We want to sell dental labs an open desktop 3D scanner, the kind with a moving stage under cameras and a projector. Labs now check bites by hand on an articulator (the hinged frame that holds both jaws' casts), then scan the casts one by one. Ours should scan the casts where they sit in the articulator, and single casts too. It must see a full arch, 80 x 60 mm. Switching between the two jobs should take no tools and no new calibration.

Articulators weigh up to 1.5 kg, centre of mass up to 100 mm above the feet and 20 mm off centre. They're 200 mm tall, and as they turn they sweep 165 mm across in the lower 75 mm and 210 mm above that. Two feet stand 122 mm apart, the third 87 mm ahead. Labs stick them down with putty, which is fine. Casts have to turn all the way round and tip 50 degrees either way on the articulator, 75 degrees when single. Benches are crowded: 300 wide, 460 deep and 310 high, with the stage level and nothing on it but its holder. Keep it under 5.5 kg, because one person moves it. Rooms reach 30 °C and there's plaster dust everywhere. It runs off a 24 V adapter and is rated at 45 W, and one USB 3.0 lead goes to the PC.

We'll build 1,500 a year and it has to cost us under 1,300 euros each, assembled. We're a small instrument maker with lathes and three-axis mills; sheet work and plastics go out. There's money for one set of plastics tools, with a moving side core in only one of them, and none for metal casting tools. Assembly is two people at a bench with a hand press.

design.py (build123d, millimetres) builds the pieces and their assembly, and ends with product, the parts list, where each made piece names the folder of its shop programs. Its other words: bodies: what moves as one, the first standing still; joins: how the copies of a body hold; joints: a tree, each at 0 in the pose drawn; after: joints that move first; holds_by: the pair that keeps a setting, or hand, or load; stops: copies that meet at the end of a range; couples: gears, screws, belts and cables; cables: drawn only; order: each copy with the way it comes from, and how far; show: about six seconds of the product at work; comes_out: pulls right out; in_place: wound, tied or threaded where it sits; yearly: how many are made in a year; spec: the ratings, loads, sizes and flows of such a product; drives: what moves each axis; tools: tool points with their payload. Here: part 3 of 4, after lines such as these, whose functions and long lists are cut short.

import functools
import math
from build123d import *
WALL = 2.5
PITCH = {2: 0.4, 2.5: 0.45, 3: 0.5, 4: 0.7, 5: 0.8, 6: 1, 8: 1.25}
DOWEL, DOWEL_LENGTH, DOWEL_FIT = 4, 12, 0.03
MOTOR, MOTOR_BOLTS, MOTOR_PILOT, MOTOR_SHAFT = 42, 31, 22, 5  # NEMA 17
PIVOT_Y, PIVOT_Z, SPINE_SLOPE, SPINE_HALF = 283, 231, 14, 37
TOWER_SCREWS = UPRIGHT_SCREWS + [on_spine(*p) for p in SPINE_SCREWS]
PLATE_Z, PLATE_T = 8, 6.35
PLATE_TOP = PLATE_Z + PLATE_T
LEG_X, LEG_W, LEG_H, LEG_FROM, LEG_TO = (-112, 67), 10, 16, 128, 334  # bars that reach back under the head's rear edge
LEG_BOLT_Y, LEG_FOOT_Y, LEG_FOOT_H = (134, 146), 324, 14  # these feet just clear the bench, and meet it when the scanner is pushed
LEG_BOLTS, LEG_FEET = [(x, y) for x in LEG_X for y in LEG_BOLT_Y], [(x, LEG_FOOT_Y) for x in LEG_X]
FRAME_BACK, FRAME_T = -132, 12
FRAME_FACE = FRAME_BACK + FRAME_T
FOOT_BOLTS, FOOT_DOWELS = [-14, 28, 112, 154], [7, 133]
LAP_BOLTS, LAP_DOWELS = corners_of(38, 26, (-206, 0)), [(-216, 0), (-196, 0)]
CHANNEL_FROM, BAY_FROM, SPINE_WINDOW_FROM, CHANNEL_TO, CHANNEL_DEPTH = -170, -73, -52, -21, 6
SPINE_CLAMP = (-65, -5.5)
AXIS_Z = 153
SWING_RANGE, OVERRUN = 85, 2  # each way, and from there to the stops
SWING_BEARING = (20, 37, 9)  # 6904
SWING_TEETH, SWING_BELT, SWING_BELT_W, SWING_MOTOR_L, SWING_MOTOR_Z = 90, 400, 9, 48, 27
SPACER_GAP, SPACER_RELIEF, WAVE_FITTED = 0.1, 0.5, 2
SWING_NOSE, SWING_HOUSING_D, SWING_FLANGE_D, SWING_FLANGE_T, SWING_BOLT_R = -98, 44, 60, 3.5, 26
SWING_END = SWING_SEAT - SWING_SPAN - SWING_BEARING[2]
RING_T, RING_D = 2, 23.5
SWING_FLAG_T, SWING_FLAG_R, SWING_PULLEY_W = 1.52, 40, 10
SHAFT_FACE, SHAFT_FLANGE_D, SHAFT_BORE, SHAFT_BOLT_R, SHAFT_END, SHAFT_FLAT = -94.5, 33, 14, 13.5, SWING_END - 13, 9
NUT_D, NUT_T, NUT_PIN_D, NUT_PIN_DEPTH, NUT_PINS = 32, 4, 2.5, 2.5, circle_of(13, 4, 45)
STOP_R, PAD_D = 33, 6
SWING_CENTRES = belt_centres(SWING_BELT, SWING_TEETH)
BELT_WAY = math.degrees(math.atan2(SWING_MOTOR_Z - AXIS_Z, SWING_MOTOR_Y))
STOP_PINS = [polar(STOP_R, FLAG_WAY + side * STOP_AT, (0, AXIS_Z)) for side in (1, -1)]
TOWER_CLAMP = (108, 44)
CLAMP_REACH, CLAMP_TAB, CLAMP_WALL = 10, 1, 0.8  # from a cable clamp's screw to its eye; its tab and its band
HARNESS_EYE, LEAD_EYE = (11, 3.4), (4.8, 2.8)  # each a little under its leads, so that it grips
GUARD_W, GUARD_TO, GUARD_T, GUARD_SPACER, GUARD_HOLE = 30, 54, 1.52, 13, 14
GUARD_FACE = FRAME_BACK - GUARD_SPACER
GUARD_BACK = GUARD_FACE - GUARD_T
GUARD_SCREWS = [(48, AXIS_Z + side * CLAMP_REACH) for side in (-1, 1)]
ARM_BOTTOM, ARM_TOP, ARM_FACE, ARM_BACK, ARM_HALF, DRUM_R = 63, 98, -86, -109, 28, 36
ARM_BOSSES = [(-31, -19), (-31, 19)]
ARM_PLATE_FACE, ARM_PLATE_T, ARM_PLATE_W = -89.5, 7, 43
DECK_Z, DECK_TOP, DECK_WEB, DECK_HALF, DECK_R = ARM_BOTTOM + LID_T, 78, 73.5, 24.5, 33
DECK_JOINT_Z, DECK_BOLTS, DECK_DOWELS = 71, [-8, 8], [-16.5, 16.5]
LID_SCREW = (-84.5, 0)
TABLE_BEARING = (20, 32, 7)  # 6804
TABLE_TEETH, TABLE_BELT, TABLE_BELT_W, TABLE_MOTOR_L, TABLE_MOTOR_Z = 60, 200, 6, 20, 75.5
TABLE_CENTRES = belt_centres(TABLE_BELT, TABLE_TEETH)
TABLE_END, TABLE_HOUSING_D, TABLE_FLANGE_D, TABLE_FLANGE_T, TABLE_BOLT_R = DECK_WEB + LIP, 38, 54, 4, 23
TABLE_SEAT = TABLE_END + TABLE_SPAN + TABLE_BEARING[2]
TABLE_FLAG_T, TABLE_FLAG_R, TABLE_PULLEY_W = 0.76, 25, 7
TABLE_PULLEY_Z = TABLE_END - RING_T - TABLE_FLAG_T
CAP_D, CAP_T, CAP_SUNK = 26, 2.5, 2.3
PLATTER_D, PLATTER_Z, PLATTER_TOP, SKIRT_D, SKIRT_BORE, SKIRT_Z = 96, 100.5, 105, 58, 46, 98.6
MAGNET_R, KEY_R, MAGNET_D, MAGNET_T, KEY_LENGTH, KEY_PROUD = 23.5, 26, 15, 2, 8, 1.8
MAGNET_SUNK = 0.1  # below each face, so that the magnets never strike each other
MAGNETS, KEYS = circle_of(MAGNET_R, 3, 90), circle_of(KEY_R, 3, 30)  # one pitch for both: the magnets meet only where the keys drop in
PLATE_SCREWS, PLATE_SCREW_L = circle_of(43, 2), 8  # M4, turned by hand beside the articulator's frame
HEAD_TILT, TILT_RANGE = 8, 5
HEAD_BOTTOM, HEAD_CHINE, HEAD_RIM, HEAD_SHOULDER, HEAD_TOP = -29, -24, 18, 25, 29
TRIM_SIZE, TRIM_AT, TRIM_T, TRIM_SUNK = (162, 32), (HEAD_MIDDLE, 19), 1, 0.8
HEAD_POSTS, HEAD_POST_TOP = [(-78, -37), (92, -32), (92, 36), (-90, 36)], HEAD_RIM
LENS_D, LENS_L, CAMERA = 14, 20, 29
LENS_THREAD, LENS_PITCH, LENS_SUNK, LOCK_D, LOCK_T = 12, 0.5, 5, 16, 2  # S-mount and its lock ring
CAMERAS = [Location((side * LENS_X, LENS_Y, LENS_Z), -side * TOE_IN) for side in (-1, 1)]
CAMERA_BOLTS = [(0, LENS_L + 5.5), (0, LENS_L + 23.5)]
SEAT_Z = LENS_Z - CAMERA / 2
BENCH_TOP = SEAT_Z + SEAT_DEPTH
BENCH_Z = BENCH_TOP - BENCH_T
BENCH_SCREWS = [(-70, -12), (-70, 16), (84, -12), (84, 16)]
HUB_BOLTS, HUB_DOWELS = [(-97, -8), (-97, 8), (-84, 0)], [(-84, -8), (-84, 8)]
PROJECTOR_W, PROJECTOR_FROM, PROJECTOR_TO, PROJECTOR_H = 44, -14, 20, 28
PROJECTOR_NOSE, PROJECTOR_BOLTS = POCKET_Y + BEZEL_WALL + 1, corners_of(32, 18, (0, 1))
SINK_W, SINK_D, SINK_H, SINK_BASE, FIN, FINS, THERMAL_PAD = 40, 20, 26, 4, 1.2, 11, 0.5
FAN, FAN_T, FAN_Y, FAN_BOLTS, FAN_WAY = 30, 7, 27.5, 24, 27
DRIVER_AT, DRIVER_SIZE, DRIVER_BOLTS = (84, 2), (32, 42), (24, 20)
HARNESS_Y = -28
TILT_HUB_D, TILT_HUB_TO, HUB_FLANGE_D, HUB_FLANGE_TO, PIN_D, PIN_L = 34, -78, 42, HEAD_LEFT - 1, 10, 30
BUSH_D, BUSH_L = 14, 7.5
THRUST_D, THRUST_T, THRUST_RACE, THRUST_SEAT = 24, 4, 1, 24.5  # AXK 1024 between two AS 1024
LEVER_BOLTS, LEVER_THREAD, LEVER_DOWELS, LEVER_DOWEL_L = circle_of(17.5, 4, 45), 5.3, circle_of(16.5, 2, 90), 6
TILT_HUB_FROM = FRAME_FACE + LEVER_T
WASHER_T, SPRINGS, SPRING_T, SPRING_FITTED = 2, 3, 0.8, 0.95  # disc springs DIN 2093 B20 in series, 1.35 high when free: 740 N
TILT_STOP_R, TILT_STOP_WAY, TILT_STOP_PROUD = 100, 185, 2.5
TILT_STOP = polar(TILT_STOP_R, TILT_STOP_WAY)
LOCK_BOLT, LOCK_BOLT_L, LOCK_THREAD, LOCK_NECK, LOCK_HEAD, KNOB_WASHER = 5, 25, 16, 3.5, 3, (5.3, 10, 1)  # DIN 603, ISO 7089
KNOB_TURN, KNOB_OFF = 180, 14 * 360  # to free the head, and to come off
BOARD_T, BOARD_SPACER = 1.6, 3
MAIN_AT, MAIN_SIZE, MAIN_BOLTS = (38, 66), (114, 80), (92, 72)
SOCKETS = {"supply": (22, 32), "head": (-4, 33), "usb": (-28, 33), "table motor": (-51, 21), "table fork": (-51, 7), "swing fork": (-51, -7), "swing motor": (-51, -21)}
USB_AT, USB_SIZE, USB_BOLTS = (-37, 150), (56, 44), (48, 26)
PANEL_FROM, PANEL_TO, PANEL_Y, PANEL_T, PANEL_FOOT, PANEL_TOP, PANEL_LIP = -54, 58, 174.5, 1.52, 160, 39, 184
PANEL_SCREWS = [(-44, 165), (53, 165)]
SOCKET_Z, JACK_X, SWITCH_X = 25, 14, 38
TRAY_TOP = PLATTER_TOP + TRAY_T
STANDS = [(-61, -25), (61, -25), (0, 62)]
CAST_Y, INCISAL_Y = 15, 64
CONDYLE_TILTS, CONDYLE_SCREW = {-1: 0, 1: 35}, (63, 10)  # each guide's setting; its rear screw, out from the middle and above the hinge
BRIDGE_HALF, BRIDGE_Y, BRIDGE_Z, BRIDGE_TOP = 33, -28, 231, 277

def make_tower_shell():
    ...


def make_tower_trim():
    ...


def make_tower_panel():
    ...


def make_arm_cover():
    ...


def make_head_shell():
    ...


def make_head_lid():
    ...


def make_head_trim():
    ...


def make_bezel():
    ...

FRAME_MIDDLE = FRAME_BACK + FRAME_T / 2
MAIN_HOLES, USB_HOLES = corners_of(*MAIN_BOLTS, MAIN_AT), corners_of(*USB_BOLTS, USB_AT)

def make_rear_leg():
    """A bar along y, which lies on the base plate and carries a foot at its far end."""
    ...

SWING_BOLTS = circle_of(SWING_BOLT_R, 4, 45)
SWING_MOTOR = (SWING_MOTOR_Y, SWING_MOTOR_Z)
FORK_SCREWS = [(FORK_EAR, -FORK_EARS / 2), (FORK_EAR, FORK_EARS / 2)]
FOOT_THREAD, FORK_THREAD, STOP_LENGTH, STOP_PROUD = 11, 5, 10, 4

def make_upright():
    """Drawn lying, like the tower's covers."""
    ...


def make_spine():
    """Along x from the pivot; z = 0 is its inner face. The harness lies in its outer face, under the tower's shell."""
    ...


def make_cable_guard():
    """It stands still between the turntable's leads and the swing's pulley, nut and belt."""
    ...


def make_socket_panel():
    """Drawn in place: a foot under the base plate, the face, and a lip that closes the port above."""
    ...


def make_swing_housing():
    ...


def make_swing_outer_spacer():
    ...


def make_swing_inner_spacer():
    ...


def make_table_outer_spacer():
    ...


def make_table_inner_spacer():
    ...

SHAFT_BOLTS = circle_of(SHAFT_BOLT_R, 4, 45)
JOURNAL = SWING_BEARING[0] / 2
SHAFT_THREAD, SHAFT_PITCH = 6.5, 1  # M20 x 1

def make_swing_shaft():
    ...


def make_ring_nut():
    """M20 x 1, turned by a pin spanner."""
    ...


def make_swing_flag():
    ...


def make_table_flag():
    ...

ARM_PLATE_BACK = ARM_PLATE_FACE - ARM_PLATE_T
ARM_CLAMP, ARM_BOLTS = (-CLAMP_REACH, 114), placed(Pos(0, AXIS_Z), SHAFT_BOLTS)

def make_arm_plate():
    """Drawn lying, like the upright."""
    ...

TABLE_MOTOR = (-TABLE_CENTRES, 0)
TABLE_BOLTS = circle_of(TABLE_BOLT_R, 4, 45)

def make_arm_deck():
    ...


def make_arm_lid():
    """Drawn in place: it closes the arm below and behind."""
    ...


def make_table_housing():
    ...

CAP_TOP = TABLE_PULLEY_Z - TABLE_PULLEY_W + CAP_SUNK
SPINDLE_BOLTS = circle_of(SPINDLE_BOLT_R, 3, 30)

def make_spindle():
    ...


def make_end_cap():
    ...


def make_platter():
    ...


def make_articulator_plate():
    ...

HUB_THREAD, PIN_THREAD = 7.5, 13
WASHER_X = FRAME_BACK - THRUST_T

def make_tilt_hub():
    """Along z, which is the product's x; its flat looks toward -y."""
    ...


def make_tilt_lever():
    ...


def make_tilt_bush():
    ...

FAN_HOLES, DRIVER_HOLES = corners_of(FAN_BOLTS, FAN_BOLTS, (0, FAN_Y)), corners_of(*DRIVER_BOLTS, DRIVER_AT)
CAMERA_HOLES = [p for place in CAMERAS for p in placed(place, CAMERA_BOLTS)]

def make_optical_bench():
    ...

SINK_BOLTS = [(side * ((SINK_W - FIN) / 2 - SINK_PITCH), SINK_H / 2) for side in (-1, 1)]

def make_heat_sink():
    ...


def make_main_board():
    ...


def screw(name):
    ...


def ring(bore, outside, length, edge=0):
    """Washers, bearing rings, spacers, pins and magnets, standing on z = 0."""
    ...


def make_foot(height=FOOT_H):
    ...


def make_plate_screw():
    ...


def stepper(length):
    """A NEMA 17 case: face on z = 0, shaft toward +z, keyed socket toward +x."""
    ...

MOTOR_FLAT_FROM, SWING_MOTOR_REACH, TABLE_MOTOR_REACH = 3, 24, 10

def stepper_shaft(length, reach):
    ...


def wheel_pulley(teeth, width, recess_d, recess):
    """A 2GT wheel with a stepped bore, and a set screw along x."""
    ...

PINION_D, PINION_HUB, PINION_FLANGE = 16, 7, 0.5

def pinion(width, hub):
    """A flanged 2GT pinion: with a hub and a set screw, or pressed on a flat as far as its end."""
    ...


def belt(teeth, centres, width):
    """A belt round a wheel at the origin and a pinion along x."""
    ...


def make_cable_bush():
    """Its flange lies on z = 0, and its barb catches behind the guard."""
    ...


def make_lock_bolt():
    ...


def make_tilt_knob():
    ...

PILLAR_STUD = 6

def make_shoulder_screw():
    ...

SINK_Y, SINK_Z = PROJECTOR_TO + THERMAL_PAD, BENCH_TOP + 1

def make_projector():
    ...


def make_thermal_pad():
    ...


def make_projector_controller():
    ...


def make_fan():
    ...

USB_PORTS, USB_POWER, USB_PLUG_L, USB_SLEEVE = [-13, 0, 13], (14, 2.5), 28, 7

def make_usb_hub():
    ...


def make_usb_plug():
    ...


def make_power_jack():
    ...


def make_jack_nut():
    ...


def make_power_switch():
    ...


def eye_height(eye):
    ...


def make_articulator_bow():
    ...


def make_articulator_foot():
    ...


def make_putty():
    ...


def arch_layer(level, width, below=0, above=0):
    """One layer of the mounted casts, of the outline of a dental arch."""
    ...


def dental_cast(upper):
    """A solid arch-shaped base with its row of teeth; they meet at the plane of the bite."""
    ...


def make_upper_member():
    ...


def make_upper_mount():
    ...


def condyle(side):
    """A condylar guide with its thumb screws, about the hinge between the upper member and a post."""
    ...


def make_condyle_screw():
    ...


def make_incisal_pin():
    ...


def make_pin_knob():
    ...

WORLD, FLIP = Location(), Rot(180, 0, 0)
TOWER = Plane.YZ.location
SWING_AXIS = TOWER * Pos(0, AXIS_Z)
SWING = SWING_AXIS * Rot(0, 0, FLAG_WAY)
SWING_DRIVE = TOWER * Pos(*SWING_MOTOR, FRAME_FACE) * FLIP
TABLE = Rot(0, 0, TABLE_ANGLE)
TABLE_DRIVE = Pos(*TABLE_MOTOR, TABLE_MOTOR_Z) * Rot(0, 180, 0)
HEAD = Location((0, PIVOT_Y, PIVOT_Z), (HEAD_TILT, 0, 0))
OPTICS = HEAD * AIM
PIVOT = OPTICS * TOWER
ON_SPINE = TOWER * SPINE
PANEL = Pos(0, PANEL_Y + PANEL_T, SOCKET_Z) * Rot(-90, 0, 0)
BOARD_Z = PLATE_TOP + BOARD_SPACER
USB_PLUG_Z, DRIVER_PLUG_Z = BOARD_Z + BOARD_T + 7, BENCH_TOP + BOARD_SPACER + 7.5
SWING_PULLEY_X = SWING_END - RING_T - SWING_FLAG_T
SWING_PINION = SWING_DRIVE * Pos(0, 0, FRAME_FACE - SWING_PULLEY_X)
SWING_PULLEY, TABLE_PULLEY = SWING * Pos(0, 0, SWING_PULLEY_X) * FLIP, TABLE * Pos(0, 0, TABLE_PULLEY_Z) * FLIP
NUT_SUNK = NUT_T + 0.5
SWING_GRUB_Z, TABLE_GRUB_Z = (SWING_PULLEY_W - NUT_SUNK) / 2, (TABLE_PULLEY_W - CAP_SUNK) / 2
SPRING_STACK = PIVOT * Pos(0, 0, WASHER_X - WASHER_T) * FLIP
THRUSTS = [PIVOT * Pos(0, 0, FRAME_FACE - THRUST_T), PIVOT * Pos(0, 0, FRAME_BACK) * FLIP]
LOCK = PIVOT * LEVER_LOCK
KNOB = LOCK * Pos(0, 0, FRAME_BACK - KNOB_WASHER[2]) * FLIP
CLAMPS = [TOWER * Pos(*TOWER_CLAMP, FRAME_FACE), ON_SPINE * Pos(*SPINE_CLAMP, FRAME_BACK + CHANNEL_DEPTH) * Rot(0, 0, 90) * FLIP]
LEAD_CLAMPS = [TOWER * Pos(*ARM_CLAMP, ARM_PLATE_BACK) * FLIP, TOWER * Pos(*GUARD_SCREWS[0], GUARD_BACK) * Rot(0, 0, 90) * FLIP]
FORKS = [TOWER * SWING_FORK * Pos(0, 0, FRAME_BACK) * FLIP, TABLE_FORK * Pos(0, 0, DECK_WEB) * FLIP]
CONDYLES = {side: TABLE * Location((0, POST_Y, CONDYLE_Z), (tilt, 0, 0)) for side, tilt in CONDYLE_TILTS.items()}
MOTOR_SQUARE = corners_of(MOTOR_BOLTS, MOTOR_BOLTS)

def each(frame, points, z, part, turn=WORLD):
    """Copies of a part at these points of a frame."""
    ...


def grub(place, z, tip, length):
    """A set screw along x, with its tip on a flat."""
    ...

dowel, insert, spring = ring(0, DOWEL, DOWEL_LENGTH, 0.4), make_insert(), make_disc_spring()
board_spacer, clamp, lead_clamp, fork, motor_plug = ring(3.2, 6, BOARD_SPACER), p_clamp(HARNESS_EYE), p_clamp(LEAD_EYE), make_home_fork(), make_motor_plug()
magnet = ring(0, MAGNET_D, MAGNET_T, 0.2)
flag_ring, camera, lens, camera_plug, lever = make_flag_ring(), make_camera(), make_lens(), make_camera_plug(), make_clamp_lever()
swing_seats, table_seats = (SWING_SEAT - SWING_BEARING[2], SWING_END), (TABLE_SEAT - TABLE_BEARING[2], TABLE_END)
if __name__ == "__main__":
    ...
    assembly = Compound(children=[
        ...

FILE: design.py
        *each(WORLD, [(x, 0) for x in LEG_X], PLATE_TOP, make_rear_leg()),  # Rear leg
        *each(WORLD, LEG_BOLTS, PLATE_Z, screw("ISO10642 M5x16"), FLIP),  # Leg screw
        *each(WORLD, LEG_FEET, PLATE_TOP, make_foot(LEG_FOOT_H)),  # Leg foot
        *each(WORLD, LEG_FEET, PLATE_TOP - 2.5, screw("ISO7380 M4x10"), FLIP),  # Leg foot screw
        # electrics in the base
        make_socket_panel(),  # Socket panel-1
        *each(WORLD, PANEL_SCREWS, PLATE_Z - PANEL_T, screw("ISO7380 M3x8"), FLIP),  # Panel screw
        PANEL * Pos(JACK_X, 0) * make_power_jack(),  # Power jack-1
        PANEL * Pos(JACK_X, 0, -PANEL_T) * FLIP * make_jack_nut(),  # Jack nut-1
        PANEL * Pos(SWITCH_X, 0) * make_power_switch(),  # Power switch-1
        Pos(*MAIN_AT, BOARD_Z) * make_main_board(),  # Main board-1
        Pos(*USB_AT, BOARD_Z) * make_usb_hub(),  # USB hub-1
        *each(Pos(*USB_AT), [(x, -USB_SIZE[1] / 2) for x in USB_PORTS], USB_PLUG_Z, make_usb_plug()),  # USB plug
        *each(WORLD, MAIN_HOLES + USB_HOLES, PLATE_TOP, board_spacer),  # Board spacer
        *each(WORLD, MAIN_HOLES + USB_HOLES, BOARD_Z + BOARD_T, screw("ISO7380 M3x10")),  # Board screw
        # tower and spine
        TOWER * make_upright(),  # Upright-1
        *each(WORLD, [(FRAME_MIDDLE, y) for y in FOOT_DOWELS], PLATE_TOP - DOWEL_LENGTH / 2, dowel),  # Upright dowel
        *each(WORLD, [(FRAME_MIDDLE, y) for y in FOOT_BOLTS], PLATE_Z, screw("ISO10642 M5x16"), FLIP),  # Upright screw
        ON_SPINE * Pos(0, 0, FRAME_FACE) * make_spine(),  # Spine-1
        *each(ON_SPINE, LAP_DOWELS, FRAME_BACK, dowel),  # Spine dowel
        *each(ON_SPINE, LAP_BOLTS, FRAME_FACE, screw("ISO10642 M5x12")),  # Spine screw
        TOWER * make_tower_shell(),  # Tower shell-1
        TOWER * make_tower_trim(),  # Tower trim-1
        TOWER * make_tower_panel(),  # Tower panel-1
        *each(TOWER, TOWER_SCREWS, FRAME_FACE, insert, FLIP),  # Tower insert
        *each(TOWER, TOWER_SCREWS, FRAME_BACK - WALL, screw("ISO7380 M3x20"), FLIP),  # Tower screw
        *[place * clamp for place in CLAMPS],  # Cable clamp
        *[place * lead_clamp for place in LEAD_CLAMPS],  # Lead clamp
        *[place * Pos(0, 0, CLAMP_TAB) * screw("ISO7380 M3x6") for place in CLAMPS + LEAD_CLAMPS[:1]],  # Clamp screw
        TOWER * Pos(0, 0, GUARD_BACK) * make_cable_guard(),  # Cable guard-1
        SWING_AXIS * Pos(0, 0, GUARD_BACK) * FLIP * make_cable_bush(),  # Cable bush-1
        *each(TOWER, GUARD_SCREWS, GUARD_FACE, ring(3.2, 6, GUARD_SPACER)),  # Guard spacer
        *[TOWER * Pos(*p, GUARD_BACK - tab) * FLIP * screw("ISO7380 M3x20") for p, tab in zip(GUARD_SCREWS, (CLAMP_TAB, 0))],  # Guard screw
        # swing axis
        SWING_AXIS * make_swing_housing(),  # Swing housing-1
        *each(SWING_AXIS, SWING_BOLTS, FRAME_FACE + SWING_FLANGE_T, screw("ISO7380 M4x12")),  # Swing housing screw
        *[SWING_AXIS * Pos(0, 0, x) * ring(24.6, SWING_BEARING[1], SWING_BEARING[2], 0.3) for x in swing_seats],  # Swing bearing outer ring
        *[SWING_AXIS * Pos(0, 0, x) * ring(SWING_BEARING[0], 24.5, SWING_BEARING[2]) for x in swing_seats],  # Swing bearing inner ring
        SWING_AXIS * Pos(0, 0, swing_seats[0]) * FLIP * make_swing_outer_spacer(),  # Swing outer spacer-1
        SWING_AXIS * Pos(0, 0, SWING_END + SWING_BEARING[2]) * ring(29.3, 36.5, WAVE_FITTED),  # Swing wave spring-1
        SWING_AXIS * Pos(0, 0, SWING_END + SWING_BEARING[2]) * make_swing_inner_spacer(),  # Swing inner spacer-1
        SWING * make_swing_shaft(),  # Swing shaft-1
        SWING * Pos(0, 0, SWING_END - RING_T) * flag_ring,  # Flag ring-1
        SWING * Pos(0, 0, SWING_PULLEY_X) * make_swing_flag(),  # Swing flag-1
        SWING_PULLEY * wheel_pulley(SWING_TEETH, SWING_PULLEY_W, NUT_D + 2, NUT_SUNK),  # Swing pulley-1
        grub(SWING_PULLEY, SWING_GRUB_Z, SHAFT_FLAT, 10),  # Swing pulley screw-1
        SWING_PULLEY * Pos(0, 0, SWING_PULLEY_W - NUT_SUNK) * make_ring_nut(),  # Ring nut-1
        SWING_AXIS * Pos(0, 0, SWING_PULLEY_X - SWING_PULLEY_W + 0.5) * Rot(0, 0, BELT_WAY) * belt(SWING_TEETH, SWING_CENTRES, SWING_BELT_W),  # Swing belt-1
        SWING_DRIVE * stepper(SWING_MOTOR_L),  # Swing motor-1
        SWING_DRIVE * stepper_shaft(SWING_MOTOR_L, SWING_MOTOR_REACH),  # Swing motor shaft-1
        SWING_DRIVE * Pos(MOTOR / 2 + 1, 0, 5.25 - SWING_MOTOR_L) * motor_plug,  # Motor plug-1
        *each(SWING_DRIVE, MOTOR_SQUARE, FRAME_T, screw("ISO7380 M3x16")),  # Swing motor screw
        SWING_PINION * pinion(SWING_PULLEY_W, PINION_HUB),  # Swing pinion-1
        grub(SWING_PINION, -PINION_HUB / 2, 2, 5),  # Pinion screw-1
        *each(TOWER, STOP_PINS, FRAME_BACK - STOP_PROUD, ring(0, DOWEL, STOP_LENGTH, 0.4)),  # Stop pin
        *each(TOWER, STOP_PINS, FRAME_BACK, ring(DOWEL - 0.3, PAD_D, STOP_PROUD - 0.5), FLIP),  # Stop pad
        *[place * fork for place in FORKS],  # Home fork
        *[place * Pos(*p, 2) * screw("ISO4762 M2x6") for place in FORKS for p in FORK_SCREWS],  # Fork screw
        # arm
        TOWER * make_arm_plate(),  # Arm plate-1
        *each(SWING_AXIS, SHAFT_BOLTS, ARM_PLATE_FACE, screw("ISO10642 M3x8")),  # Arm screw
        make_arm_deck(),  # Arm deck-1
        *each(TOWER, [(y, DECK_JOINT_Z) for y in DECK_DOWELS], ARM_PLATE_FACE - DOWEL_LENGTH / 2, dowel),  # Deck dowel
        *each(TOWER, [(y, DECK_JOINT_Z) for y in DECK_BOLTS], ARM_PLATE_BACK, screw("ISO7380 M4x16"), FLIP),  # Deck screw
        make_arm_cover(),  # Arm cover-1
        make_arm_lid(),  # Arm lid-1
        *each(WORLD, ARM_BOSSES, DECK_TOP, insert, FLIP),  # Arm insert
        *each(WORLD, ARM_BOSSES, ARM_BOTTOM, screw("ISO7380 M3x20"), FLIP),  # Arm cover screw
        *each(WORLD, [LID_SCREW], ARM_BOTTOM, screw("ISO7380 M3x8"), FLIP),  # Lid screw
        # turntable
        make_table_housing(),  # Table housing-1
        *each(WORLD, TABLE_BOLTS, DECK_TOP + TABLE_FLANGE_T, screw("ISO4762 M3x8")),  # Table housing screw
        *[Pos(0, 0, z) * ring(23.9, TABLE_BEARING[1], TABLE_BEARING[2], 0.3) for z in table_seats],  # Table bearing outer ring
        *[Pos(0, 0, z) * ring(TABLE_BEARING[0], 23.8, TABLE_BEARING[2]) for z in table_seats],  # Table bearing inner ring
        Pos(0, 0, table_seats[0]) * FLIP * make_table_outer_spacer(),  # Table outer spacer-1
        Pos(0, 0, TABLE_END + TABLE_BEARING[2]) * ring(24.8, 31.5, WAVE_FITTED),  # Table wave spring-1
        Pos(0, 0, TABLE_END + TABLE_BEARING[2]) * make_table_inner_spacer(),  # Table inner spacer-1
        TABLE * make_spindle(),  # Spindle-1
        Pos(0, 0, TABLE_END - RING_T) * flag_ring,  # Flag ring-2
        TABLE * Pos(0, 0, TABLE_PULLEY_Z) * make_table_flag(),  # Table flag-1
        TABLE_PULLEY * wheel_pulley(TABLE_TEETH, TABLE_PULLEY_W, CAP_D + 0.4, CAP_SUNK),  # Table pulley-1
        grub(TABLE_PULLEY, TABLE_GRUB_Z, SHAFT_FLAT, 6),  # Table pulley screw-1
        Pos(0, 0, CAP_TOP - CAP_T) * FLIP * make_end_cap(),  # End cap-1
        Pos(0, 0, CAP_TOP - CAP_T) * FLIP * screw("ISO10642 M3x8"),  # Cap screw-1
        Pos(0, 0, TABLE_PULLEY_Z - TABLE_PULLEY_W + 0.6) * Rot(0, 0, 180) * belt(TABLE_TEETH, TABLE_CENTRES, TABLE_BELT_W),  # Table belt-1
        TABLE_DRIVE * stepper(TABLE_MOTOR_L),  # Table motor-1
        TABLE_DRIVE * stepper_shaft(TABLE_MOTOR_L, TABLE_MOTOR_REACH),  # Table motor shaft-1
        TABLE_DRIVE * Pos(MOTOR / 2 + 1, 0, 5.25 - TABLE_MOTOR_L) * motor_plug,  # Motor plug-2
        *each(TABLE_DRIVE, MOTOR_SQUARE, TABLE_MOTOR_Z - DECK_WEB, screw("ISO7380 M3x6")),  # Table motor screw
        TABLE_DRIVE * Pos(0, 0, MOTOR_FLAT_FROM + PINION_FLANGE) * pinion(TABLE_BELT_W + 0.4, 0),  # Table pinion-1
        TABLE * make_platter(),  # Platter-1
        *each(TABLE, SPINDLE_BOLTS, PLATTER_TOP, screw("ISO10642 M3x8")),  # Platter screw
        *each(TABLE, KEYS, PLATTER_TOP + KEY_PROUD - KEY_LENGTH, ring(0, DOWEL, KEY_LENGTH, 0.4)),  # Platter key
        *each(TABLE, MAGNETS, PLATTER_TOP - MAGNET_SUNK - MAGNET_T, magnet),  # Platter magnet
        TABLE * Pos(0, 0, PLATTER_TOP) * make_articulator_plate(),  # Articulator plate-1
        *each(TABLE, MAGNETS, PLATTER_TOP + MAGNET_SUNK, magnet),  # Plate magnet
        *each(TABLE, PLATE_SCREWS, TRAY_TOP, make_plate_screw()),  # Plate screw
        # head's pivot
        PIVOT * make_tilt_hub(),  # Tilt hub-1
        PIVOT * Pos(0, 0, FRAME_FACE) * make_tilt_lever(),  # Tilt lever-1
        *each(PIVOT, LEVER_DOWELS, FRAME_FACE + 0.2, ring(0, DOWEL, LEVER_DOWEL_L, 0.4)),  # Lever dowel
        *each(PIVOT, LEVER_BOLTS, FRAME_FACE, screw("ISO7380 M3x6"), FLIP),  # Lever screw
        PIVOT * Pos(0, 0, FRAME_BACK + (FRAME_T - THRUST_T - BUSH_L) / 2) * make_tilt_bush(),  # Tilt bush-1
        *[place * ring(PIN_D + 0.1, THRUST_D, THRUST_RACE) for place in THRUSTS],  # Thrust race
        *[place * Pos(0, 0, THRUST_RACE) * ring(PIN_D + 0.1, THRUST_D, THRUST_T - THRUST_RACE) for place in THRUSTS],  # Thrust cage

        PIVOT * Pos(0, 0, WASHER_X) * FLIP * ring(10.5, 20, WASHER_T),  # Tilt washer-1
        *[SPRING_STACK * Pos(0, 0, (k + k % 2) * SPRING_FITTED) * Rot(180 * k, 0, 0) * spring for k in range(SPRINGS)],  # Disc spring
        SPRING_STACK * Pos(0, 0, SPRINGS * SPRING_FITTED) * make_shoulder_screw(),  # Tilt pin-1
        ON_SPINE * Pos(*TILT_STOP, FRAME_FACE + TILT_STOP_PROUD - DOWEL_LENGTH) * dowel,  # Tilt stop-1
        LOCK * Pos(0, 0, TILT_HUB_FROM) * make_lock_bolt(),  # Lock bolt-1
        LOCK * Pos(0, 0, FRAME_BACK) * FLIP * ring(*KNOB_WASHER),  # Knob washer-1
        KNOB * make_tilt_knob(),  # Tilt knob-1
        # head
        OPTICS * make_optical_bench(),  # Optical bench-1
        *each(OPTICS, HUB_BOLTS, BENCH_Z, screw("ISO4762 M4x12"), FLIP),  # Hub screw
        *each(OPTICS, HUB_DOWELS, BENCH_TOP - DOWEL_LENGTH / 2, dowel),  # Hub dowel
        *[OPTICS * place * camera for place in CAMERAS],  # Camera
        *[OPTICS * place * Rot(90, 0, 0) * lens for place in CAMERAS],  # Lens
        *[OPTICS * place * Pos(0, LENS_L, 0) * Rot(90, 0, 0) * ring(LENS_THREAD, LOCK_D, LOCK_T, 0.2) for place in CAMERAS],  # Lens lock ring
        *[OPTICS * place * Pos(0, LENS_L + CAMERA, -6) * camera_plug for place in CAMERAS],  # Camera plug
        OPTICS * make_projector(),  # Projector-1
        *each(OPTICS, CAMERA_HOLES + PROJECTOR_BOLTS, BENCH_Z, screw("ISO7380 M3x10"), FLIP),  # Optics screw
        OPTICS * Pos(0, PROJECTOR_TO, SINK_Z) * make_thermal_pad(),  # Thermal pad-1
        OPTICS * Pos(0, SINK_Y, SINK_Z) * make_heat_sink(),  # Heat sink-1
        *[OPTICS * Pos(x, SINK_Y + SINK_BASE, SINK_Z + z) * Rot(-90, 0, 0) * screw("ISO4762 M3x8") for x, z in SINK_BOLTS],  # Sink screw
        OPTICS * Pos(0, FAN_Y, BENCH_Z) * make_fan(),  # Fan-1
        *each(OPTICS, FAN_HOLES, BENCH_Z - FAN_T + 2, screw("ISO7380 M2.5x10"), FLIP),  # Fan screw
        OPTICS * Pos(*DRIVER_AT, BENCH_TOP + BOARD_SPACER) * make_projector_controller(),  # Projector controller-1
        *each(OPTICS, DRIVER_HOLES, BENCH_TOP, board_spacer),  # Controller spacer
        *each(OPTICS, DRIVER_HOLES, BENCH_TOP + BOARD_SPACER + BOARD_T, screw("ISO7380 M3x10")),  # Controller screw
        HEAD * make_head_shell(),  # Head shell-1
        *each(OPTICS, BENCH_SCREWS, BENCH_Z - WALL, screw("ISO7380 M3x8"), FLIP),  # Bench screw
        HEAD * make_bezel(),  # Bezel-1
        HEAD * make_head_lid(),  # Head lid-1
        HEAD * Pos(0, 0, HEAD_TOP - TRIM_SUNK) * make_head_trim(),  # Head trim-1
        *each(HEAD, HEAD_POSTS, HEAD_POST_TOP, insert, FLIP),  # Head insert
        *each(HEAD, HEAD_POSTS, HEAD_POST_TOP - WALL, screw("ISO7380 M3x8"), FLIP),  # Head screw
        # the workpiece
        *each(TABLE, STANDS, 0, make_putty()),  # Putty
        *each(TABLE, STANDS, 0, make_articulator_foot()),  # Articulator foot
        TABLE * make_articulator_bow(),  # Articulator bow-1
        TABLE * arch_layer(0, 32, 0.2, 3),  # Mounting plate-1
        TABLE * arch_layer(1, 38, 2, 1),  # Lower plaster-1
        TABLE * arch_layer(2, 36, 1, 1),  # Wax-1
        TABLE * arch_layer(3, 35, 0.2, 3),  # Upper plaster-1
        TABLE * arch_layer(4, 40, 5, 0.5),  # Lower cast base-1
        TABLE * dental_cast(False),  # Lower cast-1
        TABLE * dental_cast(True),  # Upper cast-1
        TABLE * arch_layer(7, 41, 0.5, 4),  # Upper cast base-1
        TABLE * arch_layer(8, 27, 0.2, 1),  # Split cast-1
        TABLE * arch_layer(9, 26, 0.2, 1),  # Top wax-1
        TABLE * make_upper_mount(),  # Upper mount-1
        TABLE * make_upper_member(),  # Upper member-1
        CONDYLES[-1] * condyle(-1),  # Left condyle-1
        CONDYLES[1] * condyle(1),  # Right condyle-1
        *[place * Pos(side * CONDYLE_SCREW[0], 0, CONDYLE_SCREW[1]) * Rot(90, 0, 0) * make_condyle_screw() for side, place in CONDYLES.items()],  # Condyle screw
        TABLE * Pos(-25, -9, BRIDGE_TOP) * Rot(0, 0, 195) * lever,  # Clamp lever-1
        TABLE * Pos(25, -9, BRIDGE_TOP) * Rot(0, 0, 15) * lever,  # Clamp lever-2
        TABLE * Pos(0, INCISAL_Y) * make_incisal_pin(),  # Incisal pin-1
        TABLE * Pos(0, INCISAL_Y, BRIDGE_TOP) * make_pin_knob(),  # Pin knob-1
    ])


# ================================================================ the product
X, Y, Z, MINUS_X, MINUS_Y, MINUS_Z = [1, 0, 0], [0, 1, 0], [0, 0, 1], [-1, 0, 0], [0, -1, 0], [0, 0, -1]


def many(name, last, first=1):
    return [f"{name}-{k}" for k in range(first, last + 1)]


def one(*names):
    return [f"{name}-1" for name in names]


def direction(frame, way):
    return list((frame * Pos(*way)).position - frame.position)


def put(copies, way=None, travel=30):
    return {"put": copies, "from": way, "travel": travel} if way else {"put": copies}


def joined(copies, to, how):
    return [[copy, to, how] for copy in copies]


def made(material, finish, *names):
    return {name: {"folder": name.lower().replace(" ", "_"), "material": material, "finish": finish} for name in names}


def standard(size, *names):
    return {name: {"bought": size} for name in names}


def unit(what, finish, material, grams, **more):
    return {"bought": what, "finish": finish, "material": material, "grams": grams, **more}


def thread(d, start, way, length, male=False, pitch=None):
    return {"male": male, "d": d, "pitch": pitch or PITCH[d], "from": list(start), "to": [s + w * length for s, w in zip(start, way)]}


def workpiece(finish, material, grams, *names):
    return {name: unit("dental articulator with mounted casts", finish, material, grams, prop=True) for name in names}


def route(body, frame, *stations):
    """Stations of a cable on one body: a point and the way there, both in a frame."""
    return [[body, list((frame * Pos(*point)).position), direction(frame, Vector(way).normalized())] for point, way in stations]


def cable(d, colour, *routes):
    return {"d": d, "finish": f"{colour} plastic", "through": [station for stations in routes for station in stations]}


def into_socket(name, shift=0):
    """Down into a plug on the main board."""
    return route("frame", Pos(*MAIN_AT, BOARD_Z + BOARD_T), ((SOCKETS[name][0] + shift, SOCKETS[name][1], 7), MINUS_Z))


def up_the_spine(side):
    """The head harness: a lead that far from its middle, from its clamp in the base to the frame's back, through the clamp in the spine's channel, into the head."""
    y, across, level, eye = TOWER_CLAMP[0] + CLAMP_REACH + side, SPINE_CLAMP[1] + CLAMP_REACH - side, -2 - side, eye_height(HARNESS_EYE)
    before, behind, sunk_in = FRAME_FACE + eye, FRAME_BACK - 3.5, FRAME_BACK + CHANNEL_DEPTH - eye
    return (
        route("frame", WORLD, ((-103, y, 25), MINUS_X), ((before, y, 39.5), Z), ((before, y, 57), Z), ((behind, y, 96), Z), ((behind, y, 158), Z))
        + route("frame", ON_SPINE, ((-146, across, behind), X), ((-114, across, sunk_in), X), ((-49, across, sunk_in), X))
        + route("head", HEAD, ((-113.5, HARNESS_Y, level), X), ((-92, HARNESS_Y + 1, level), X))
    )


def through_the_shaft(side):
    """The turntable harness: from the arm's clamp through the hollow shaft, where it twists, to the clamp on the guard's back, and down into the base."""
    eye, clamp_y = eye_height(LEAD_EYE), GUARD_SCREWS[0][0]
    on_arm, on_guard = ARM_PLATE_BACK - eye, GUARD_BACK - eye
    return route(
        "arm", WORLD, ((on_arm, side, ARM_CLAMP[1] - 4), Z), ((on_arm, side, ARM_CLAMP[1] + 4), Z), ((-91.3, side, 138), Z), ((-91.3, side, AXIS_Z - 8), Z), ((-101.5, side, AXIS_Z + 2.5), MINUS_X),
    ) + route(
        "frame", WORLD, ((FRAME_FACE, 0.8 * side - 1, AXIS_Z + 0.8 * side + 1), MINUS_X), ((on_guard + 10.5, -2.5, AXIS_Z + side), MINUS_X), ((on_guard - 0.8, 9, AXIS_Z + side), Y),
        ((on_guard, clamp_y + 4, AXIS_Z + side), Y), ((on_guard, clamp_y + 15 + side, AXIS_Z - 11), MINUS_Z), ((FRAME_MIDDLE - 2, 76 + side, 100), (0.4, 0.5, -1)),
        ((FRAME_FACE + 3, 99 + side, 52), MINUS_Z), ((-102, 99 + side, 37), X), ((-66, 99 + side, 37), X),
    )


def camera_end(k, height, reach):
    """Into the back of a camera."""
    return route("head", OPTICS * CAMERAS[k], ((0, LENS_L + CAMERA + reach, height), MINUS_Y))


def hub_port(k):
    return route("frame", WORLD, ((USB_AT[0] + USB_PORTS[k], USB_AT[1] - USB_SIZE[1] / 2 - 1 - USB_PLUG_L - USB_SLEEVE, USB_PLUG_Z), MINUS_Y))


WHITE, BLUE, BARE, BLACK = "#e9ecec plastic", "#2f4ba6 plastic", "aluminium", "black anodised"
ALUMINIUM, STAINLESS, BRASS = "aluminium 6061-T6", "stainless steel 303", "brass C360"
SWING_STEPPER = "stepper motor NEMA 17 x 48, 1.8 deg, 0.6 N m, 1.5 A, detent 0.025 N m"
TABLE_STEPPER = "stepper motor NEMA 17 x 20, 1.8 deg, 0.16 N m, 1 A, ordered with a short D shaft, 5 x 10, and a hole behind it"
THRUST_BEARING = "needle thrust bearing AXK 1024 with two AS 1024 races, 10 x 24 x 4"
MOTOR_THREADS = [thread(3, (*p, 0), MINUS_Z, 5) for p in MOTOR_SQUARE]
HEAD_UP, HEAD_DOWN = (direction(HEAD, way) for way in (Z, MINUS_Z))
BENCH_UP, BENCH_DOWN, BENCH_BACK = (direction(OPTICS, way) for way in (Z, MINUS_Z, Y))
ARTICULATOR = many("Putty", 3) + many("Articulator foot", 3) + many("Clamp lever", 2) + many("Condyle screw", 2) + one(
    "Articulator bow", "Mounting plate", "Lower plaster", "Wax", "Upper plaster", "Lower cast base", "Lower cast", "Upper cast", "Upper cast base", "Split cast", "Top wax",
    "Upper mount", "Upper member", "Left condyle", "Right condyle", "Incisal pin", "Pin knob",
)

product = {
    "name": "Open desktop dental 3D scanner with two-axis stage",
    "yearly": 1500,
    "pieces": {
        **made("ABS", WHITE, "Base tub", "Base cover", "Tower shell", "Tower panel", "Arm cover", "Head shell", "Head lid", "Bezel"),
        **made("ABS", BLUE, "Base band", "Tower trim", "Head trim"),
        **made("PC", "#58e08a plastic", "Light pipe"),
        "Ring nut": {"folder": "ring_nut", "material": BRASS, "finish": "brass", "threads": [thread(2 * JOURNAL, (0, 0, 0), Z, NUT_T, pitch=SHAFT_PITCH)]},
        "Swing shaft": {"folder": "swing_shaft", "material": STAINLESS, "finish": "stainless steel", "threads": [thread(2 * JOURNAL, (0, 0, SHAFT_END), Z, SHAFT_THREAD, male=True, pitch=SHAFT_PITCH)]},
        **made(ALUMINIUM, BARE, "Base plate", "Upright", "Spine", "Swing housing", "Table housing", "Arm plate", "Arm deck", "Tilt hub", "End cap", "Flag ring"),
        **made(ALUMINIUM, BARE, "Swing outer spacer", "Swing inner spacer", "Table outer spacer", "Table inner spacer"),
        **made(ALUMINIUM, "anodised aluminium", "Platter"),
        **made(ALUMINIUM, BLACK, "Articulator plate", "Optical bench", "Rear leg"),
        **made("aluminium 6063-T6", BLACK, "Heat sink"),
        **made("aluminium 5052-H32", BARE, "Arm lid"),
        **made(STAINLESS, "stainless steel", "Spindle"),
        **made("stainless steel 304", "stainless steel", "Swing flag", "Table flag"),
        **made("galvanised steel DX51D", "zinc steel", "Socket panel", "Cable guard"),
        **made("spring steel", "blackened steel", "Tilt lever"),
        **made("acetal (POM)", "white plastic", "Tilt bush"),
        **made("FR4", "green plastic", "Main board"),
        **standard("ISO7380 M2.5x10", "Fan screw"),
        **standard("ISO7380 M3x6", "Clamp screw", "Table motor screw", "Lever screw"),
        **standard("ISO7380 M3x8", "Base screw", "Panel screw", "Lid screw", "Bench screw", "Head screw"),
        **standard("ISO7380 M3x10", "Board screw", "Optics screw", "Controller screw"),
        **standard("ISO7380 M3x16", "Swing motor screw"),
        **standard("ISO7380 M3x20", "Tower screw", "Arm cover screw", "Guard screw"),
        **standard("ISO7380 M4x10", "Foot screw", "Leg foot screw"),
        **standard("ISO7380 M4x12", "Swing housing screw"),
        **standard("ISO7380 M4x16", "Deck screw"),
        **standard("ISO4762 M2x6", "Fork screw"),
        **standard("ISO4762 M3x8", "Table housing screw", "Sink screw"),
        **standard("ISO4762 M4x12", "Hub screw"),
        **standard("ISO10642 M3x8", "Arm screw", "Cap screw", "Platter screw"),
        **standard("ISO10642 M5x12", "Spine screw"),
        **standard("ISO10642 M5x16", "Upright screw", "Leg screw"),
        **standard("ISO4026 M3x5", "Pinion screw"),
        **standard("ISO4026 M3x6", "Table pulley screw"),
        **standard("ISO4026 M3x10", "Swing pulley screw"),
        **standard("ISO2338 4x6", "Lever dowel"),
        **standard("ISO2338 4x8", "Platter key"),  # austenitic stainless, which the magnets don't draw
        **standard("ISO2338 4x10", "Stop pin"),
        **standard("ISO2338 4x12", "Upright dowel", "Spine dowel", "Deck dowel", "Hub dowel"),
        **standard("INSERT M3x4", "Base insert", "Tower insert", "Arm insert", "Head insert"),
        **standard("MAGNET 15x2", "Platter magnet", "Plate magnet"),  # N35, all with north up: 18 N a pair, to seat the plate, which its two screws then lock
        **standard("BEARING 6804", "Table bearing outer ring", "Table bearing inner ring"),
        **standard("ISO7089 M5", "Knob washer"),
        **standard("ISO7089 M10", "Tilt washer"),
        **standard("DIN466 M5", "Tilt knob"),
        **standard("JACK 5.5x2.1", "Power jack"),
        **standard("ISO4035 M8x1", "Jack nut"),
        **standard("SWITCH rocker", "Power switch"),
        "Swing bearing outer ring": unit("ball bearing 6904-2Z, 20 x 37 x 9", "steel", "bearing steel 100Cr6", 26),
        "Swing bearing inner ring": unit("ball bearing 6904-2Z, 20 x 37 x 9", "steel", "bearing steel 100Cr6", 11),
        "Swing motor": unit(SWING_STEPPER, "black paint", "steel", 350, threads=MOTOR_THREADS),
        "Swing motor shaft": unit(SWING_STEPPER, "steel", "steel", 10),
        "Table motor": unit(TABLE_STEPPER, "black paint", "steel", 135, threads=MOTOR_THREADS),
        "Table motor shaft": unit(TABLE_STEPPER, "steel", "steel", 5),
        "Motor plug": unit("JST PHR-6 plug", "white plastic", "PA6", 0.3),
        "Swing pulley": unit("timing pulley 2GT, 90 teeth, 9 mm belt, stepped bore 20", BARE, "aluminium", 52, threads=[thread(3, (JOURNAL, 0, SWING_GRUB_Z), X, 17)]),
        "Table pulley": unit("timing pulley 2GT, 60 teeth, 6 mm belt, stepped bore 20", BARE, "aluminium", 13, threads=[thread(3, (JOURNAL, 0, TABLE_GRUB_Z), X, 8)]),
        "Swing pinion": unit("timing pulley 2GT, 20 teeth, 9 mm belt, bore 5", BARE, "aluminium", 6, threads=[thread(3, (MOTOR_SHAFT / 2, 0, -PINION_HUB / 2), X, 5.5)]),
        "Table pinion": unit("timing pulley 2GT, 20 teeth, 6 mm belt, press-on D bore 5", BARE, "aluminium", 2),
        "Swing belt": unit("timing belt 400-2GT-9", "black rubber", "rubber CR", 5),
        "Table belt": unit("timing belt 200-2GT-6", "black rubber", "rubber CR", 2),
        "Disc spring": unit("disc spring DIN 2093 B 20 x 10.2 x 0.8, 1.35 free", "blackened steel", "spring steel", 1.5),
        "Swing wave spring": unit("bearing preload wave spring for a 37 bore, 3.8 free, 102 N at 2", "steel", "spring steel", 1.3),
        "Table wave spring": unit("bearing preload wave spring for a 32 bore, 3.8 free, 89 N at 2", "steel", "spring steel", 1),
        "Thrust race": unit(THRUST_BEARING, "steel", "bearing steel 100Cr6", 3),
        "Thrust cage": unit(THRUST_BEARING, "steel", "bearing steel 100Cr6", 6),
        "Tilt stop": unit("hardened dowel pin ISO 8734 4 x 12", "steel", "bearing steel 100Cr6", 1.2),
        "Lock bolt": unit("cup square bolt DIN 603 M5 x 25", "zinc steel", "steel", 5.5, threads=[thread(LOCK_BOLT, (0, 0, -LOCK_BOLT_L), Z, LOCK_THREAD, male=True)]),
        "Pillar": unit("hex spacer M3 x 30, male and female", "brass", "brass", 6, threads=[thread(3, (0, 0, 0), MINUS_Z, PILLAR_STUD, male=True)]),
        "Cable bush": unit("nylon snap bush for a 14 hole, bore 12", "black plastic", "PA6", 0.2),
        "Tilt pin": unit("shoulder screw ISO 7379 10 x 30, M8", "blackened steel", "steel", 33, threads=[thread(8, (0, 0, -PIN_L), MINUS_Z, PIN_THREAD, male=True)]),
        "Stop pad": unit("rubber sleeve 4 x 6 x 3.5", "black rubber", "rubber NBR", 0.1),
        "Home fork": unit("slotted optical switch 5 V, 3 mm gap, with lead", "black plastic", "PC", 1),
        "Foot": unit("screw-on rubber foot 20 x 5.5 with steel bush", "black rubber", "rubber", 2),
        "Leg foot": unit("screw-on rubber foot 20 x 14 with steel bush", "black rubber", "rubber", 4),
        "Plate screw": unit("knurled thumb screw M4 x 8, flat head 16 x 3.5", "stainless steel", "stainless steel", 6, threads=[thread(4, (0, 0, -PLATE_SCREW_L), Z, PLATE_SCREW_L, male=True)]),
        "Board spacer": unit("round spacer 3.2 x 6 x 3", "white plastic", "PA6", 0.1),
        "Controller spacer": unit("round spacer 3.2 x 6 x 3", "white plastic", "PA6", 0.1),
        "Guard spacer": unit("round spacer 3.2 x 6 x 13", BARE, "aluminium", 0.7),
        "Cable clamp": unit("nylon P-clamp 11 x 3.4", "black plastic", "PA6", 0.5),
        "Lead clamp": unit("nylon P-clamp 4.8 x 2.8", "black plastic", "PA6", 0.3),
        "USB hub": unit("USB 3.0 hub module, type B in, three type A out, 5 V 2 A", "green plastic", "FR4", 24),
        "USB plug": unit("USB 3.0 type A plug of a lead", "black plastic", "PVC", 7),
        "Camera": unit(
            "USB 3.0 industrial camera 1.3 MP, 1/2 inch sensor, 29 x 29 x 29, 5 V 2.5 W", BLACK, "aluminium", 57,
            threads=[*[thread(3, (*p, -CAMERA / 2), Z, 5.5) for p in CAMERA_BOLTS], thread(LENS_THREAD, (0, LENS_L, 0), Y, 8, pitch=LENS_PITCH)],
        ),
        "Lens": unit("M12 lens, 12 mm", "#6f9a72 glass", "glass", 6, threads=[thread(LENS_THREAD, (0, 0, -LENS_L - LENS_SUNK), Z, 2 * LENS_SUNK, male=True, pitch=LENS_PITCH)]),
        "Lens lock ring": unit("lock ring for an M12 x 0.5 lens, 16 x 2", BLACK, "aluminium", 0.5, threads=[thread(LENS_THREAD, (0, 0, 0), Z, LOCK_T, pitch=LENS_PITCH)]),
        "Camera plug": unit("USB 3.0 micro-B plug of a lead", "black plastic", "PVC", 4),
        "Projector": unit("DLP light engine, blue LED 6 W", BLACK, "aluminium", 95, threads=[*[thread(3, (*p, SEAT_Z), Z, 5.5) for p in PROJECTOR_BOLTS], *[thread(3, (x, PROJECTOR_TO, SINK_Z + z), MINUS_Y, 5.5) for x, z in SINK_BOLTS]]),
        "Projector controller": unit("DLP pattern controller board 12 V 10 W, with trigger and fan outputs", "green plastic", "FR4", 12),
        "Thermal pad": unit("thermal pad 40 x 26 x 0.5", "grey rubber", "silicone", 1),
        "Fan": unit("fan 30 x 30 x 7, 5 V 0.6 W, 2.3 l/s, 47 Pa", "black plastic", "PBT-GF30", 7),  # it blows 1.1 l/s up through the sink, which keeps the head's air 10 K over the room
        **workpiece("#b4b4ae paint", "aluminium", 350, "Articulator bow"),
        **workpiece("#c4c6c6 paint", "aluminium", 170, "Upper member"),
        **workpiece("#16161a paint", "aluminium", 60, "Left condyle", "Right condyle", "Upper mount"),
        **workpiece("#16161a paint", "aluminium", 30, "Mounting plate", "Incisal pin"),
        **workpiece("#16161a plastic", "PA6", 6, "Articulator foot", "Clamp lever", "Pin knob"),
        **workpiece("stainless steel", "stainless steel", 4, "Condyle screw"),
        **workpiece("#d9d8ee plastic", "putty", 3, "Putty"),
        **workpiece("#eeecee paint", "plaster", 55, "Lower plaster", "Upper plaster", "Split cast"),
        **workpiece("#d9774a plastic", "wax", 20, "Wax", "Top wax"),
        **workpiece("#3c4fd0 plastic", "plaster", 90, "Lower cast base", "Upper cast base"),
        **workpiece("#9c8424 paint", "plaster", 45, "Lower cast", "Upper cast"),
    },
    "bodies": {
        "frame": ["Base plate-1"],
        "arm": [
            *one("Swing shaft", "Swing inner spacer", "Flag ring", "Swing flag", "Swing pulley", "Swing pulley screw", "Ring nut", "Arm plate", "Arm deck", "Arm cover", "Arm lid", "Lid screw"),
            *one("Table housing", "Table outer spacer", "Table wave spring", "Table motor", "Table belt", "Lead clamp"), "Motor plug-2", "Home fork-2", "Clamp screw-3",
            *many("Swing bearing inner ring", 2), *many("Table bearing outer ring", 2), *many("Arm screw", 4), *many("Deck dowel", 2), *many("Deck screw", 2), *many("Arm insert", 2),
            *many("Arm cover screw", 2), *many("Table housing screw", 4), *many("Table motor screw", 4), *many("Fork screw", 4, 3),
        ],
        "table": [
            *one("Spindle", "Table inner spacer", "Table flag", "Table pulley", "Table pulley screw", "End cap", "Cap screw", "Platter", "Articulator plate"), "Flag ring-2",
            *many("Table bearing inner ring", 2), *many("Platter screw", 3), *many("Platter key", 3), *many("Platter magnet", 3), *many("Plate magnet", 3), *many("Plate screw", 2), *ARTICULATOR,
        ],
        "swing rotor": one("Swing motor shaft", "Swing pinion", "Pinion screw"),
        "table rotor": one("Table motor shaft", "Table pinion"),
        "head": [
            *one("Tilt hub", "Tilt lever", "Tilt pin", "Tilt washer", "Lock bolt", "Knob washer", "Optical bench", "Projector", "Thermal pad", "Heat sink", "Fan", "Projector controller"),
            *one("Head shell", "Head lid", "Head trim", "Bezel"), *many("Disc spring", SPRINGS), *many("Hub screw", 3), *many("Camera", 2), *many("Lens", 2), *many("Camera plug", 2), *many("Optics screw", 8),
            *many("Sink screw", 2), *many("Fan screw", 4), *many("Controller spacer", 4), *many("Controller screw", 4), *many("Bench screw", 4), *many("Head insert", 4), *many("Head screw", 4),
            *many("Thrust cage", 2), *many("Hub dowel", 2), *many("Lens lock ring", 2), *many("Lever dowel", 2), *many("Lever screw", 4),
        ],
        "knob": one("Tilt knob"),
    },
    "joins": [
        # The inserts are knurled, and melted into their bosses
        *joined(many("Base insert", 4), "Base cover-1", "press"),
        *joined(many("Tower insert", 5), "Tower panel-1", "press"),
        *joined(many("Arm insert", 2), "Arm cover-1", "press"),
        *joined(many("Head insert", 4), "Head lid-1", "press"),
        *joined(many("Upright dowel", 2) + many("Spine dowel", 2) + many("Stop pin", 2), "Upright-1", "press"),
        *joined(many("Deck dowel", 2), "Arm deck-1", "press"),
        # Of each pair of bearings, the second slides in last, on slow retaining compound. Ring nut or cap screw clamps the inner rings at once, so it cures where the wave spring alone puts it.
        *[[f"{axis} bearing outer ring-{k}", f"{axis} housing-1", how] for axis in ("Swing", "Table") for k, how in ((1, "press"), (2, "glue"))],
        *joined(one("Tilt bush", "Tilt stop"), "Spine-1", "press"),
        *joined(many("Platter key", 3), "Platter-1", "press"),
        *joined(many("Platter magnet", 3), "Platter-1", "glue"),
        *joined(many("Plate magnet", 3), "Articulator plate-1", "glue"),
        *[[upper, lower, "magnet"] for upper, lower in zip(many("Plate magnet", 3), many("Platter magnet", 3))],
        *joined(many("Putty", 3), "Articulator plate-1", "rests"),  # the putty sticks to plate and feet, and so holds the articulator as the arm swings
        *[[f"Stop pad-{k}", f"Stop pin-{k}", "press"] for k in (1, 2)],
        # Plugs are held by the springs and catches of their sockets, and pull out by hand
        *joined(many("USB plug", 3), "USB hub-1", "press"),
        *[[f"Camera plug-{k}", f"Camera-{k}", "press"] for k in (1, 2)],
        ["Motor plug-1", "Swing motor-1", "press"],
        ["Motor plug-2", "Table motor-1", "press"],
        ["Cable bush-1", "Cable guard-1", "snap"],
        ["Table pinion-1", "Table motor shaft-1", "press"],
        *joined(many("Hub dowel", 2) + many("Lever dowel", 2), "Tilt hub-1", "press"),
        ["Light pipe-1", "Base tub-1", "glue"],
        ["Power switch-1", "Socket panel-1", "snap"],
        ["Head trim-1", "Head lid-1", "glue"],
    ],
    "joints": [
        {"name": "swing", "type": "hinge", "on": "frame", "moves": "arm", "at": [FRAME_FACE, 0, AXIS_Z], "axis": X, "range": [-SWING_RANGE, SWING_RANGE]},
        {"name": "turntable", "type": "hinge", "on": "arm", "moves": "table", "at": [0, 0, TABLE_SEAT], "axis": Z},
        # The knob is slackened, the head set against either stop, and the knob turned tight: 500 N on lever and spine hold it with 12 N m.
        # Each stop has its own calibration; before a job the cameras check the stage against both, and a head that is clamped elsewhere isn't scanned with.
        {
            "name": "head tilt", "type": "hinge", "on": "frame", "moves": "head", "at": [FRAME_MIDDLE, PIVOT_Y, PIVOT_Z], "axis": X, "range": [0, TILT_RANGE],
            "after": {"tilt lock": KNOB_TURN}, "holds_by": ["Tilt lever-1", "Spine-1"],
        },
        {"name": "tilt lock", "type": "screw", "on": "head", "moves": "knob", "at": list(KNOB.position), "axis": MINUS_X, "pitch": PITCH[LOCK_BOLT], "range": [0, KNOB_OFF], "comes_out": True},
        {"name": "swing motor", "type": "hinge", "on": "frame", "moves": "swing rotor", "at": [FRAME_FACE, *SWING_MOTOR], "axis": X},
        {"name": "table motor", "type": "hinge", "on": "arm", "moves": "table rotor", "at": [*TABLE_MOTOR, TABLE_MOTOR_Z], "axis": Z},
    ],
    "stops": [{"joint": "head tilt", "at": at, "between": ["Tilt lever-1", "Tilt stop-1"]} for at in (0, TILT_RANGE)],
    "couples": [
        {"follows": "swing motor", "drive": "swing", "between": ["Swing pinion-1", "Swing pulley-1"], "belt": "Swing belt-1"},
        {"follows": "table motor", "drive": "turntable", "between": ["Table pinion-1", "Table pulley-1"], "belt": "Table belt-1"},
    ],
    "drives": [
        {"joint": "swing", "by": ["Swing motor-1", "Swing motor shaft-1"], "rated": 1.9, "peak": 2.5, "speed": 60, "brake": False},
        {"joint": "turntable", "by": ["Table motor-1", "Table motor shaft-1"], "rated": 0.4, "peak": 0.48, "speed": 120, "brake": False},
    ],
    "tools": [{"on": "Platter-1", "at": [0, 0, PLATTER_TOP], "payload_kg": 1.5}],
    # Rails: 24 V from an adapter limited to 3.75 A, through jack, rocker switch, 3 A time-lag fuse and reverse diode; a scan draws 1.5 A, and the controller trims the motors to keep its peaks under 1.87 A. The switch cuts the drives with all else.
    #   12 V 1 A, 5 V 2 A and 3.3 V 0.1 A come from converters on the main board. Resettable fuses guard what leaves it: head 1.5 A, hub 2 A, forks 0.1 A.
    # Swing motor (1.5 A) and table motor (1 A): drivers U2 and U3 on 24 V, each by a four-core lead of 0.25 mm2.
    # Home forks: 5 V and one input of the controller each, by a three-core lead. There are no brakes, encoders or stop button.
    #   The table's two leads end in JST PH plugs of four and three ways, which pass through the swing's shaft and bush one after the other.
    # Hub: one plug on the main board gives 5 V to its power header and the controller's USB lines to its third port. Cameras: 5 V 0.5 A each, from the hub by their USB leads.
    # Projector controller: 12 V and a serial line, by the six-core head lead; it feeds the projector's flat lead, the fan (5 V) and both triggers.
    # Leads end in keyed plugs on the boards, or in crimped tags on jack and switch; these are left undrawn
    "cables": [
        cable(1.6, "red", route("frame", WORLD, ((JACK_X + 1.5, 163, SOCKET_Z), MINUS_Y), (((JACK_X + SWITCH_X) / 2, 148, SOCKET_Z), X), ((SWITCH_X - 3.5, 159, SOCKET_Z), Y))),
        cable(1.6, "red", route("frame", WORLD, ((SWITCH_X + 3.5, 159, SOCKET_Z), MINUS_Y), ((58, 108, 37), MINUS_Y)), into_socket("supply", -2)),
        cable(1.6, "black", route("frame", WORLD, ((JACK_X - 1.5, 163, SOCKET_Z + 1.5), MINUS_Y), ((22, 142, 32), (1, -0.6, 0.2)), ((62, 110, 40), MINUS_Y)), into_socket("supply", 2)),
        cable(3, "black", hub_port(0), route("frame", WORLD, ((-38, 79, 31), X), ((-8, 80, 33), X), ((6, 89, 38), (0.5, 1, 0))), into_socket("usb")),
        cable(2, "red", route("frame", Pos(*USB_AT, BOARD_Z), ((*USB_POWER, 7.5), Z)), route("frame", WORLD, ((-16, 144, 34), (0.8, -1, 0)), ((13, 110, 34), MINUS_Y)), into_socket("usb", 3.5)),
        cable(
            3, "grey", route("frame", SWING_DRIVE, ((MOTOR / 2 + 7, 0, 5.25 - SWING_MOTOR_L), X)),
            route("frame", WORLD, ((-67.5, 106, 28), X), ((-58, 96, 30), MINUS_Y), ((-58, 60, 33), MINUS_Y), ((-43, 45, 36), X), ((-24, 45, 37), X)), into_socket("swing motor"),
        ),
        cable(
            2, "grey", route("frame", FORKS[0], ((4.6, 0, -1.5), X), ((10.6, 0, -8.5), MINUS_Z)),
            route("frame", WORLD, ((FRAME_FACE + 3, -21, 105.5), (0, 1, -0.6)), ((FRAME_FACE + 2.5, -3, 72), MINUS_Z), ((-102, 10, 39), (1, 0.8, 0)), ((-50, 52, 41), (1, 0.6, 0)), ((-24, 59, 37), X)),
            into_socket("swing fork"),
        ),
        cable(3, "grey", route("arm", WORLD, ((-TABLE_CENTRES - 28, 0, 90.25), MINUS_X), ((-98.5, 1, 102), Z)), through_the_shaft(1), route("frame", WORLD, ((-24, 87, 37), X)), into_socket("table motor")),
        cable(
            2, "grey",
            route("arm", WORLD, ((28.5, 0, DECK_WEB + 3.5), Z), ((26.5, -10, 88), MINUS_Y), ((0, -26, 88), MINUS_X), ((-20, -24.2, 88), MINUS_X), ((-31, -24.2, 88), MINUS_X)),
            route("arm", WORLD, ((-78, -23.4, 88), MINUS_X), ((-86.5, -13, 90), (-0.3, 1, 0)), ((-94, -5, 95), (-0.7, 0.4, 0.7))),
            through_the_shaft(-1.5), route("frame", WORLD, ((-24, 73, 37), X)), into_socket("table fork"),
        ),
        cable(
            3.5, "black", hub_port(1), route("frame", WORLD, ((-48.5, 80.5, 22), MINUS_X), ((-60, 92, 19), Y), ((-60, 104, 19), Y), ((-78, 122, 21), MINUS_X)), up_the_spine(3.75),
            route("head", OPTICS, ((-73, -8, -4), Y), ((-73, 21, -3), Y), ((-62, 33, -3), X)), camera_end(0, -6, 13),
        ),
        cable(
            3.5, "black", hub_port(2), route("frame", WORLD, ((-44, 72, 20), MINUS_X), ((-64, 92, 19), Y), ((-64, 104, 19), Y), ((-78, 118, 21), MINUS_X)), up_the_spine(0.25),
            route("head", HEAD, ((-68, -6, 4), (0, 1, 0.4)), ((-66, 18, 16), (0.2, 1, 0.4)), ((-48, 35, 20.5), X), ((38, 36, 20.5), X), ((50, 36.5, 10), (0.15, 0, -1))), camera_end(1, -6, 13),
        ),
        cable(
            4, "grey", route("frame", Pos(*MAIN_AT, BOARD_Z + BOARD_T), ((*SOCKETS["head"], 7), Z)), route("frame", WORLD, ((20, 106, 40), (-1, 0.4, 0)), ((-20, 114, 39), MINUS_X), ((-62, 114, 38), (-1, 0, -0.1))), up_the_spine(-3.5),
            route("head", HEAD, ((-70, -24, 12), (1, 0.3, 1)), ((-48, -19, 20.5), X), ((68, -15.5, 20.5), X)), route("head", OPTICS, ((DRIVER_AT[0], -15.5, DRIVER_PLUG_Z), MINUS_Z)),
        ),
        cable(0.4, "orange", route("head", OPTICS, ((71, 2, -4), Z), ((62, 2, 18.5), MINUS_X), ((24, 2, 19.5), MINUS_X), ((16, 2, SEAT_Z + PROJECTOR_H), MINUS_Z))),
        cable(2, "black", route("head", OPTICS, ((80, 19.5, DRIVER_PLUG_Z), Z), ((70, 21, 10), MINUS_X), ((57, 20, 10), MINUS_X)), camera_end(1, 7, 0)),
        cable(2, "black", route("head", OPTICS, ((83, 19.5, DRIVER_PLUG_Z), Z), ((64, 24, 21), MINUS_X), ((-40, 22, 21), MINUS_X), ((-48, 18, 15), (-0.2, -0.5, -1))), camera_end(0, 7, 0)),
        cable(1.5, "red", route("head", OPTICS, ((87, 19.5, DRIVER_PLUG_Z), Z), ((82, 27, 6), (-0.5, 1, 0)), ((74, 32, -8), MINUS_Z), ((62, 30, -20), MINUS_X), ((FAN / 2, FAN_Y, -20), MINUS_X))),
    ],
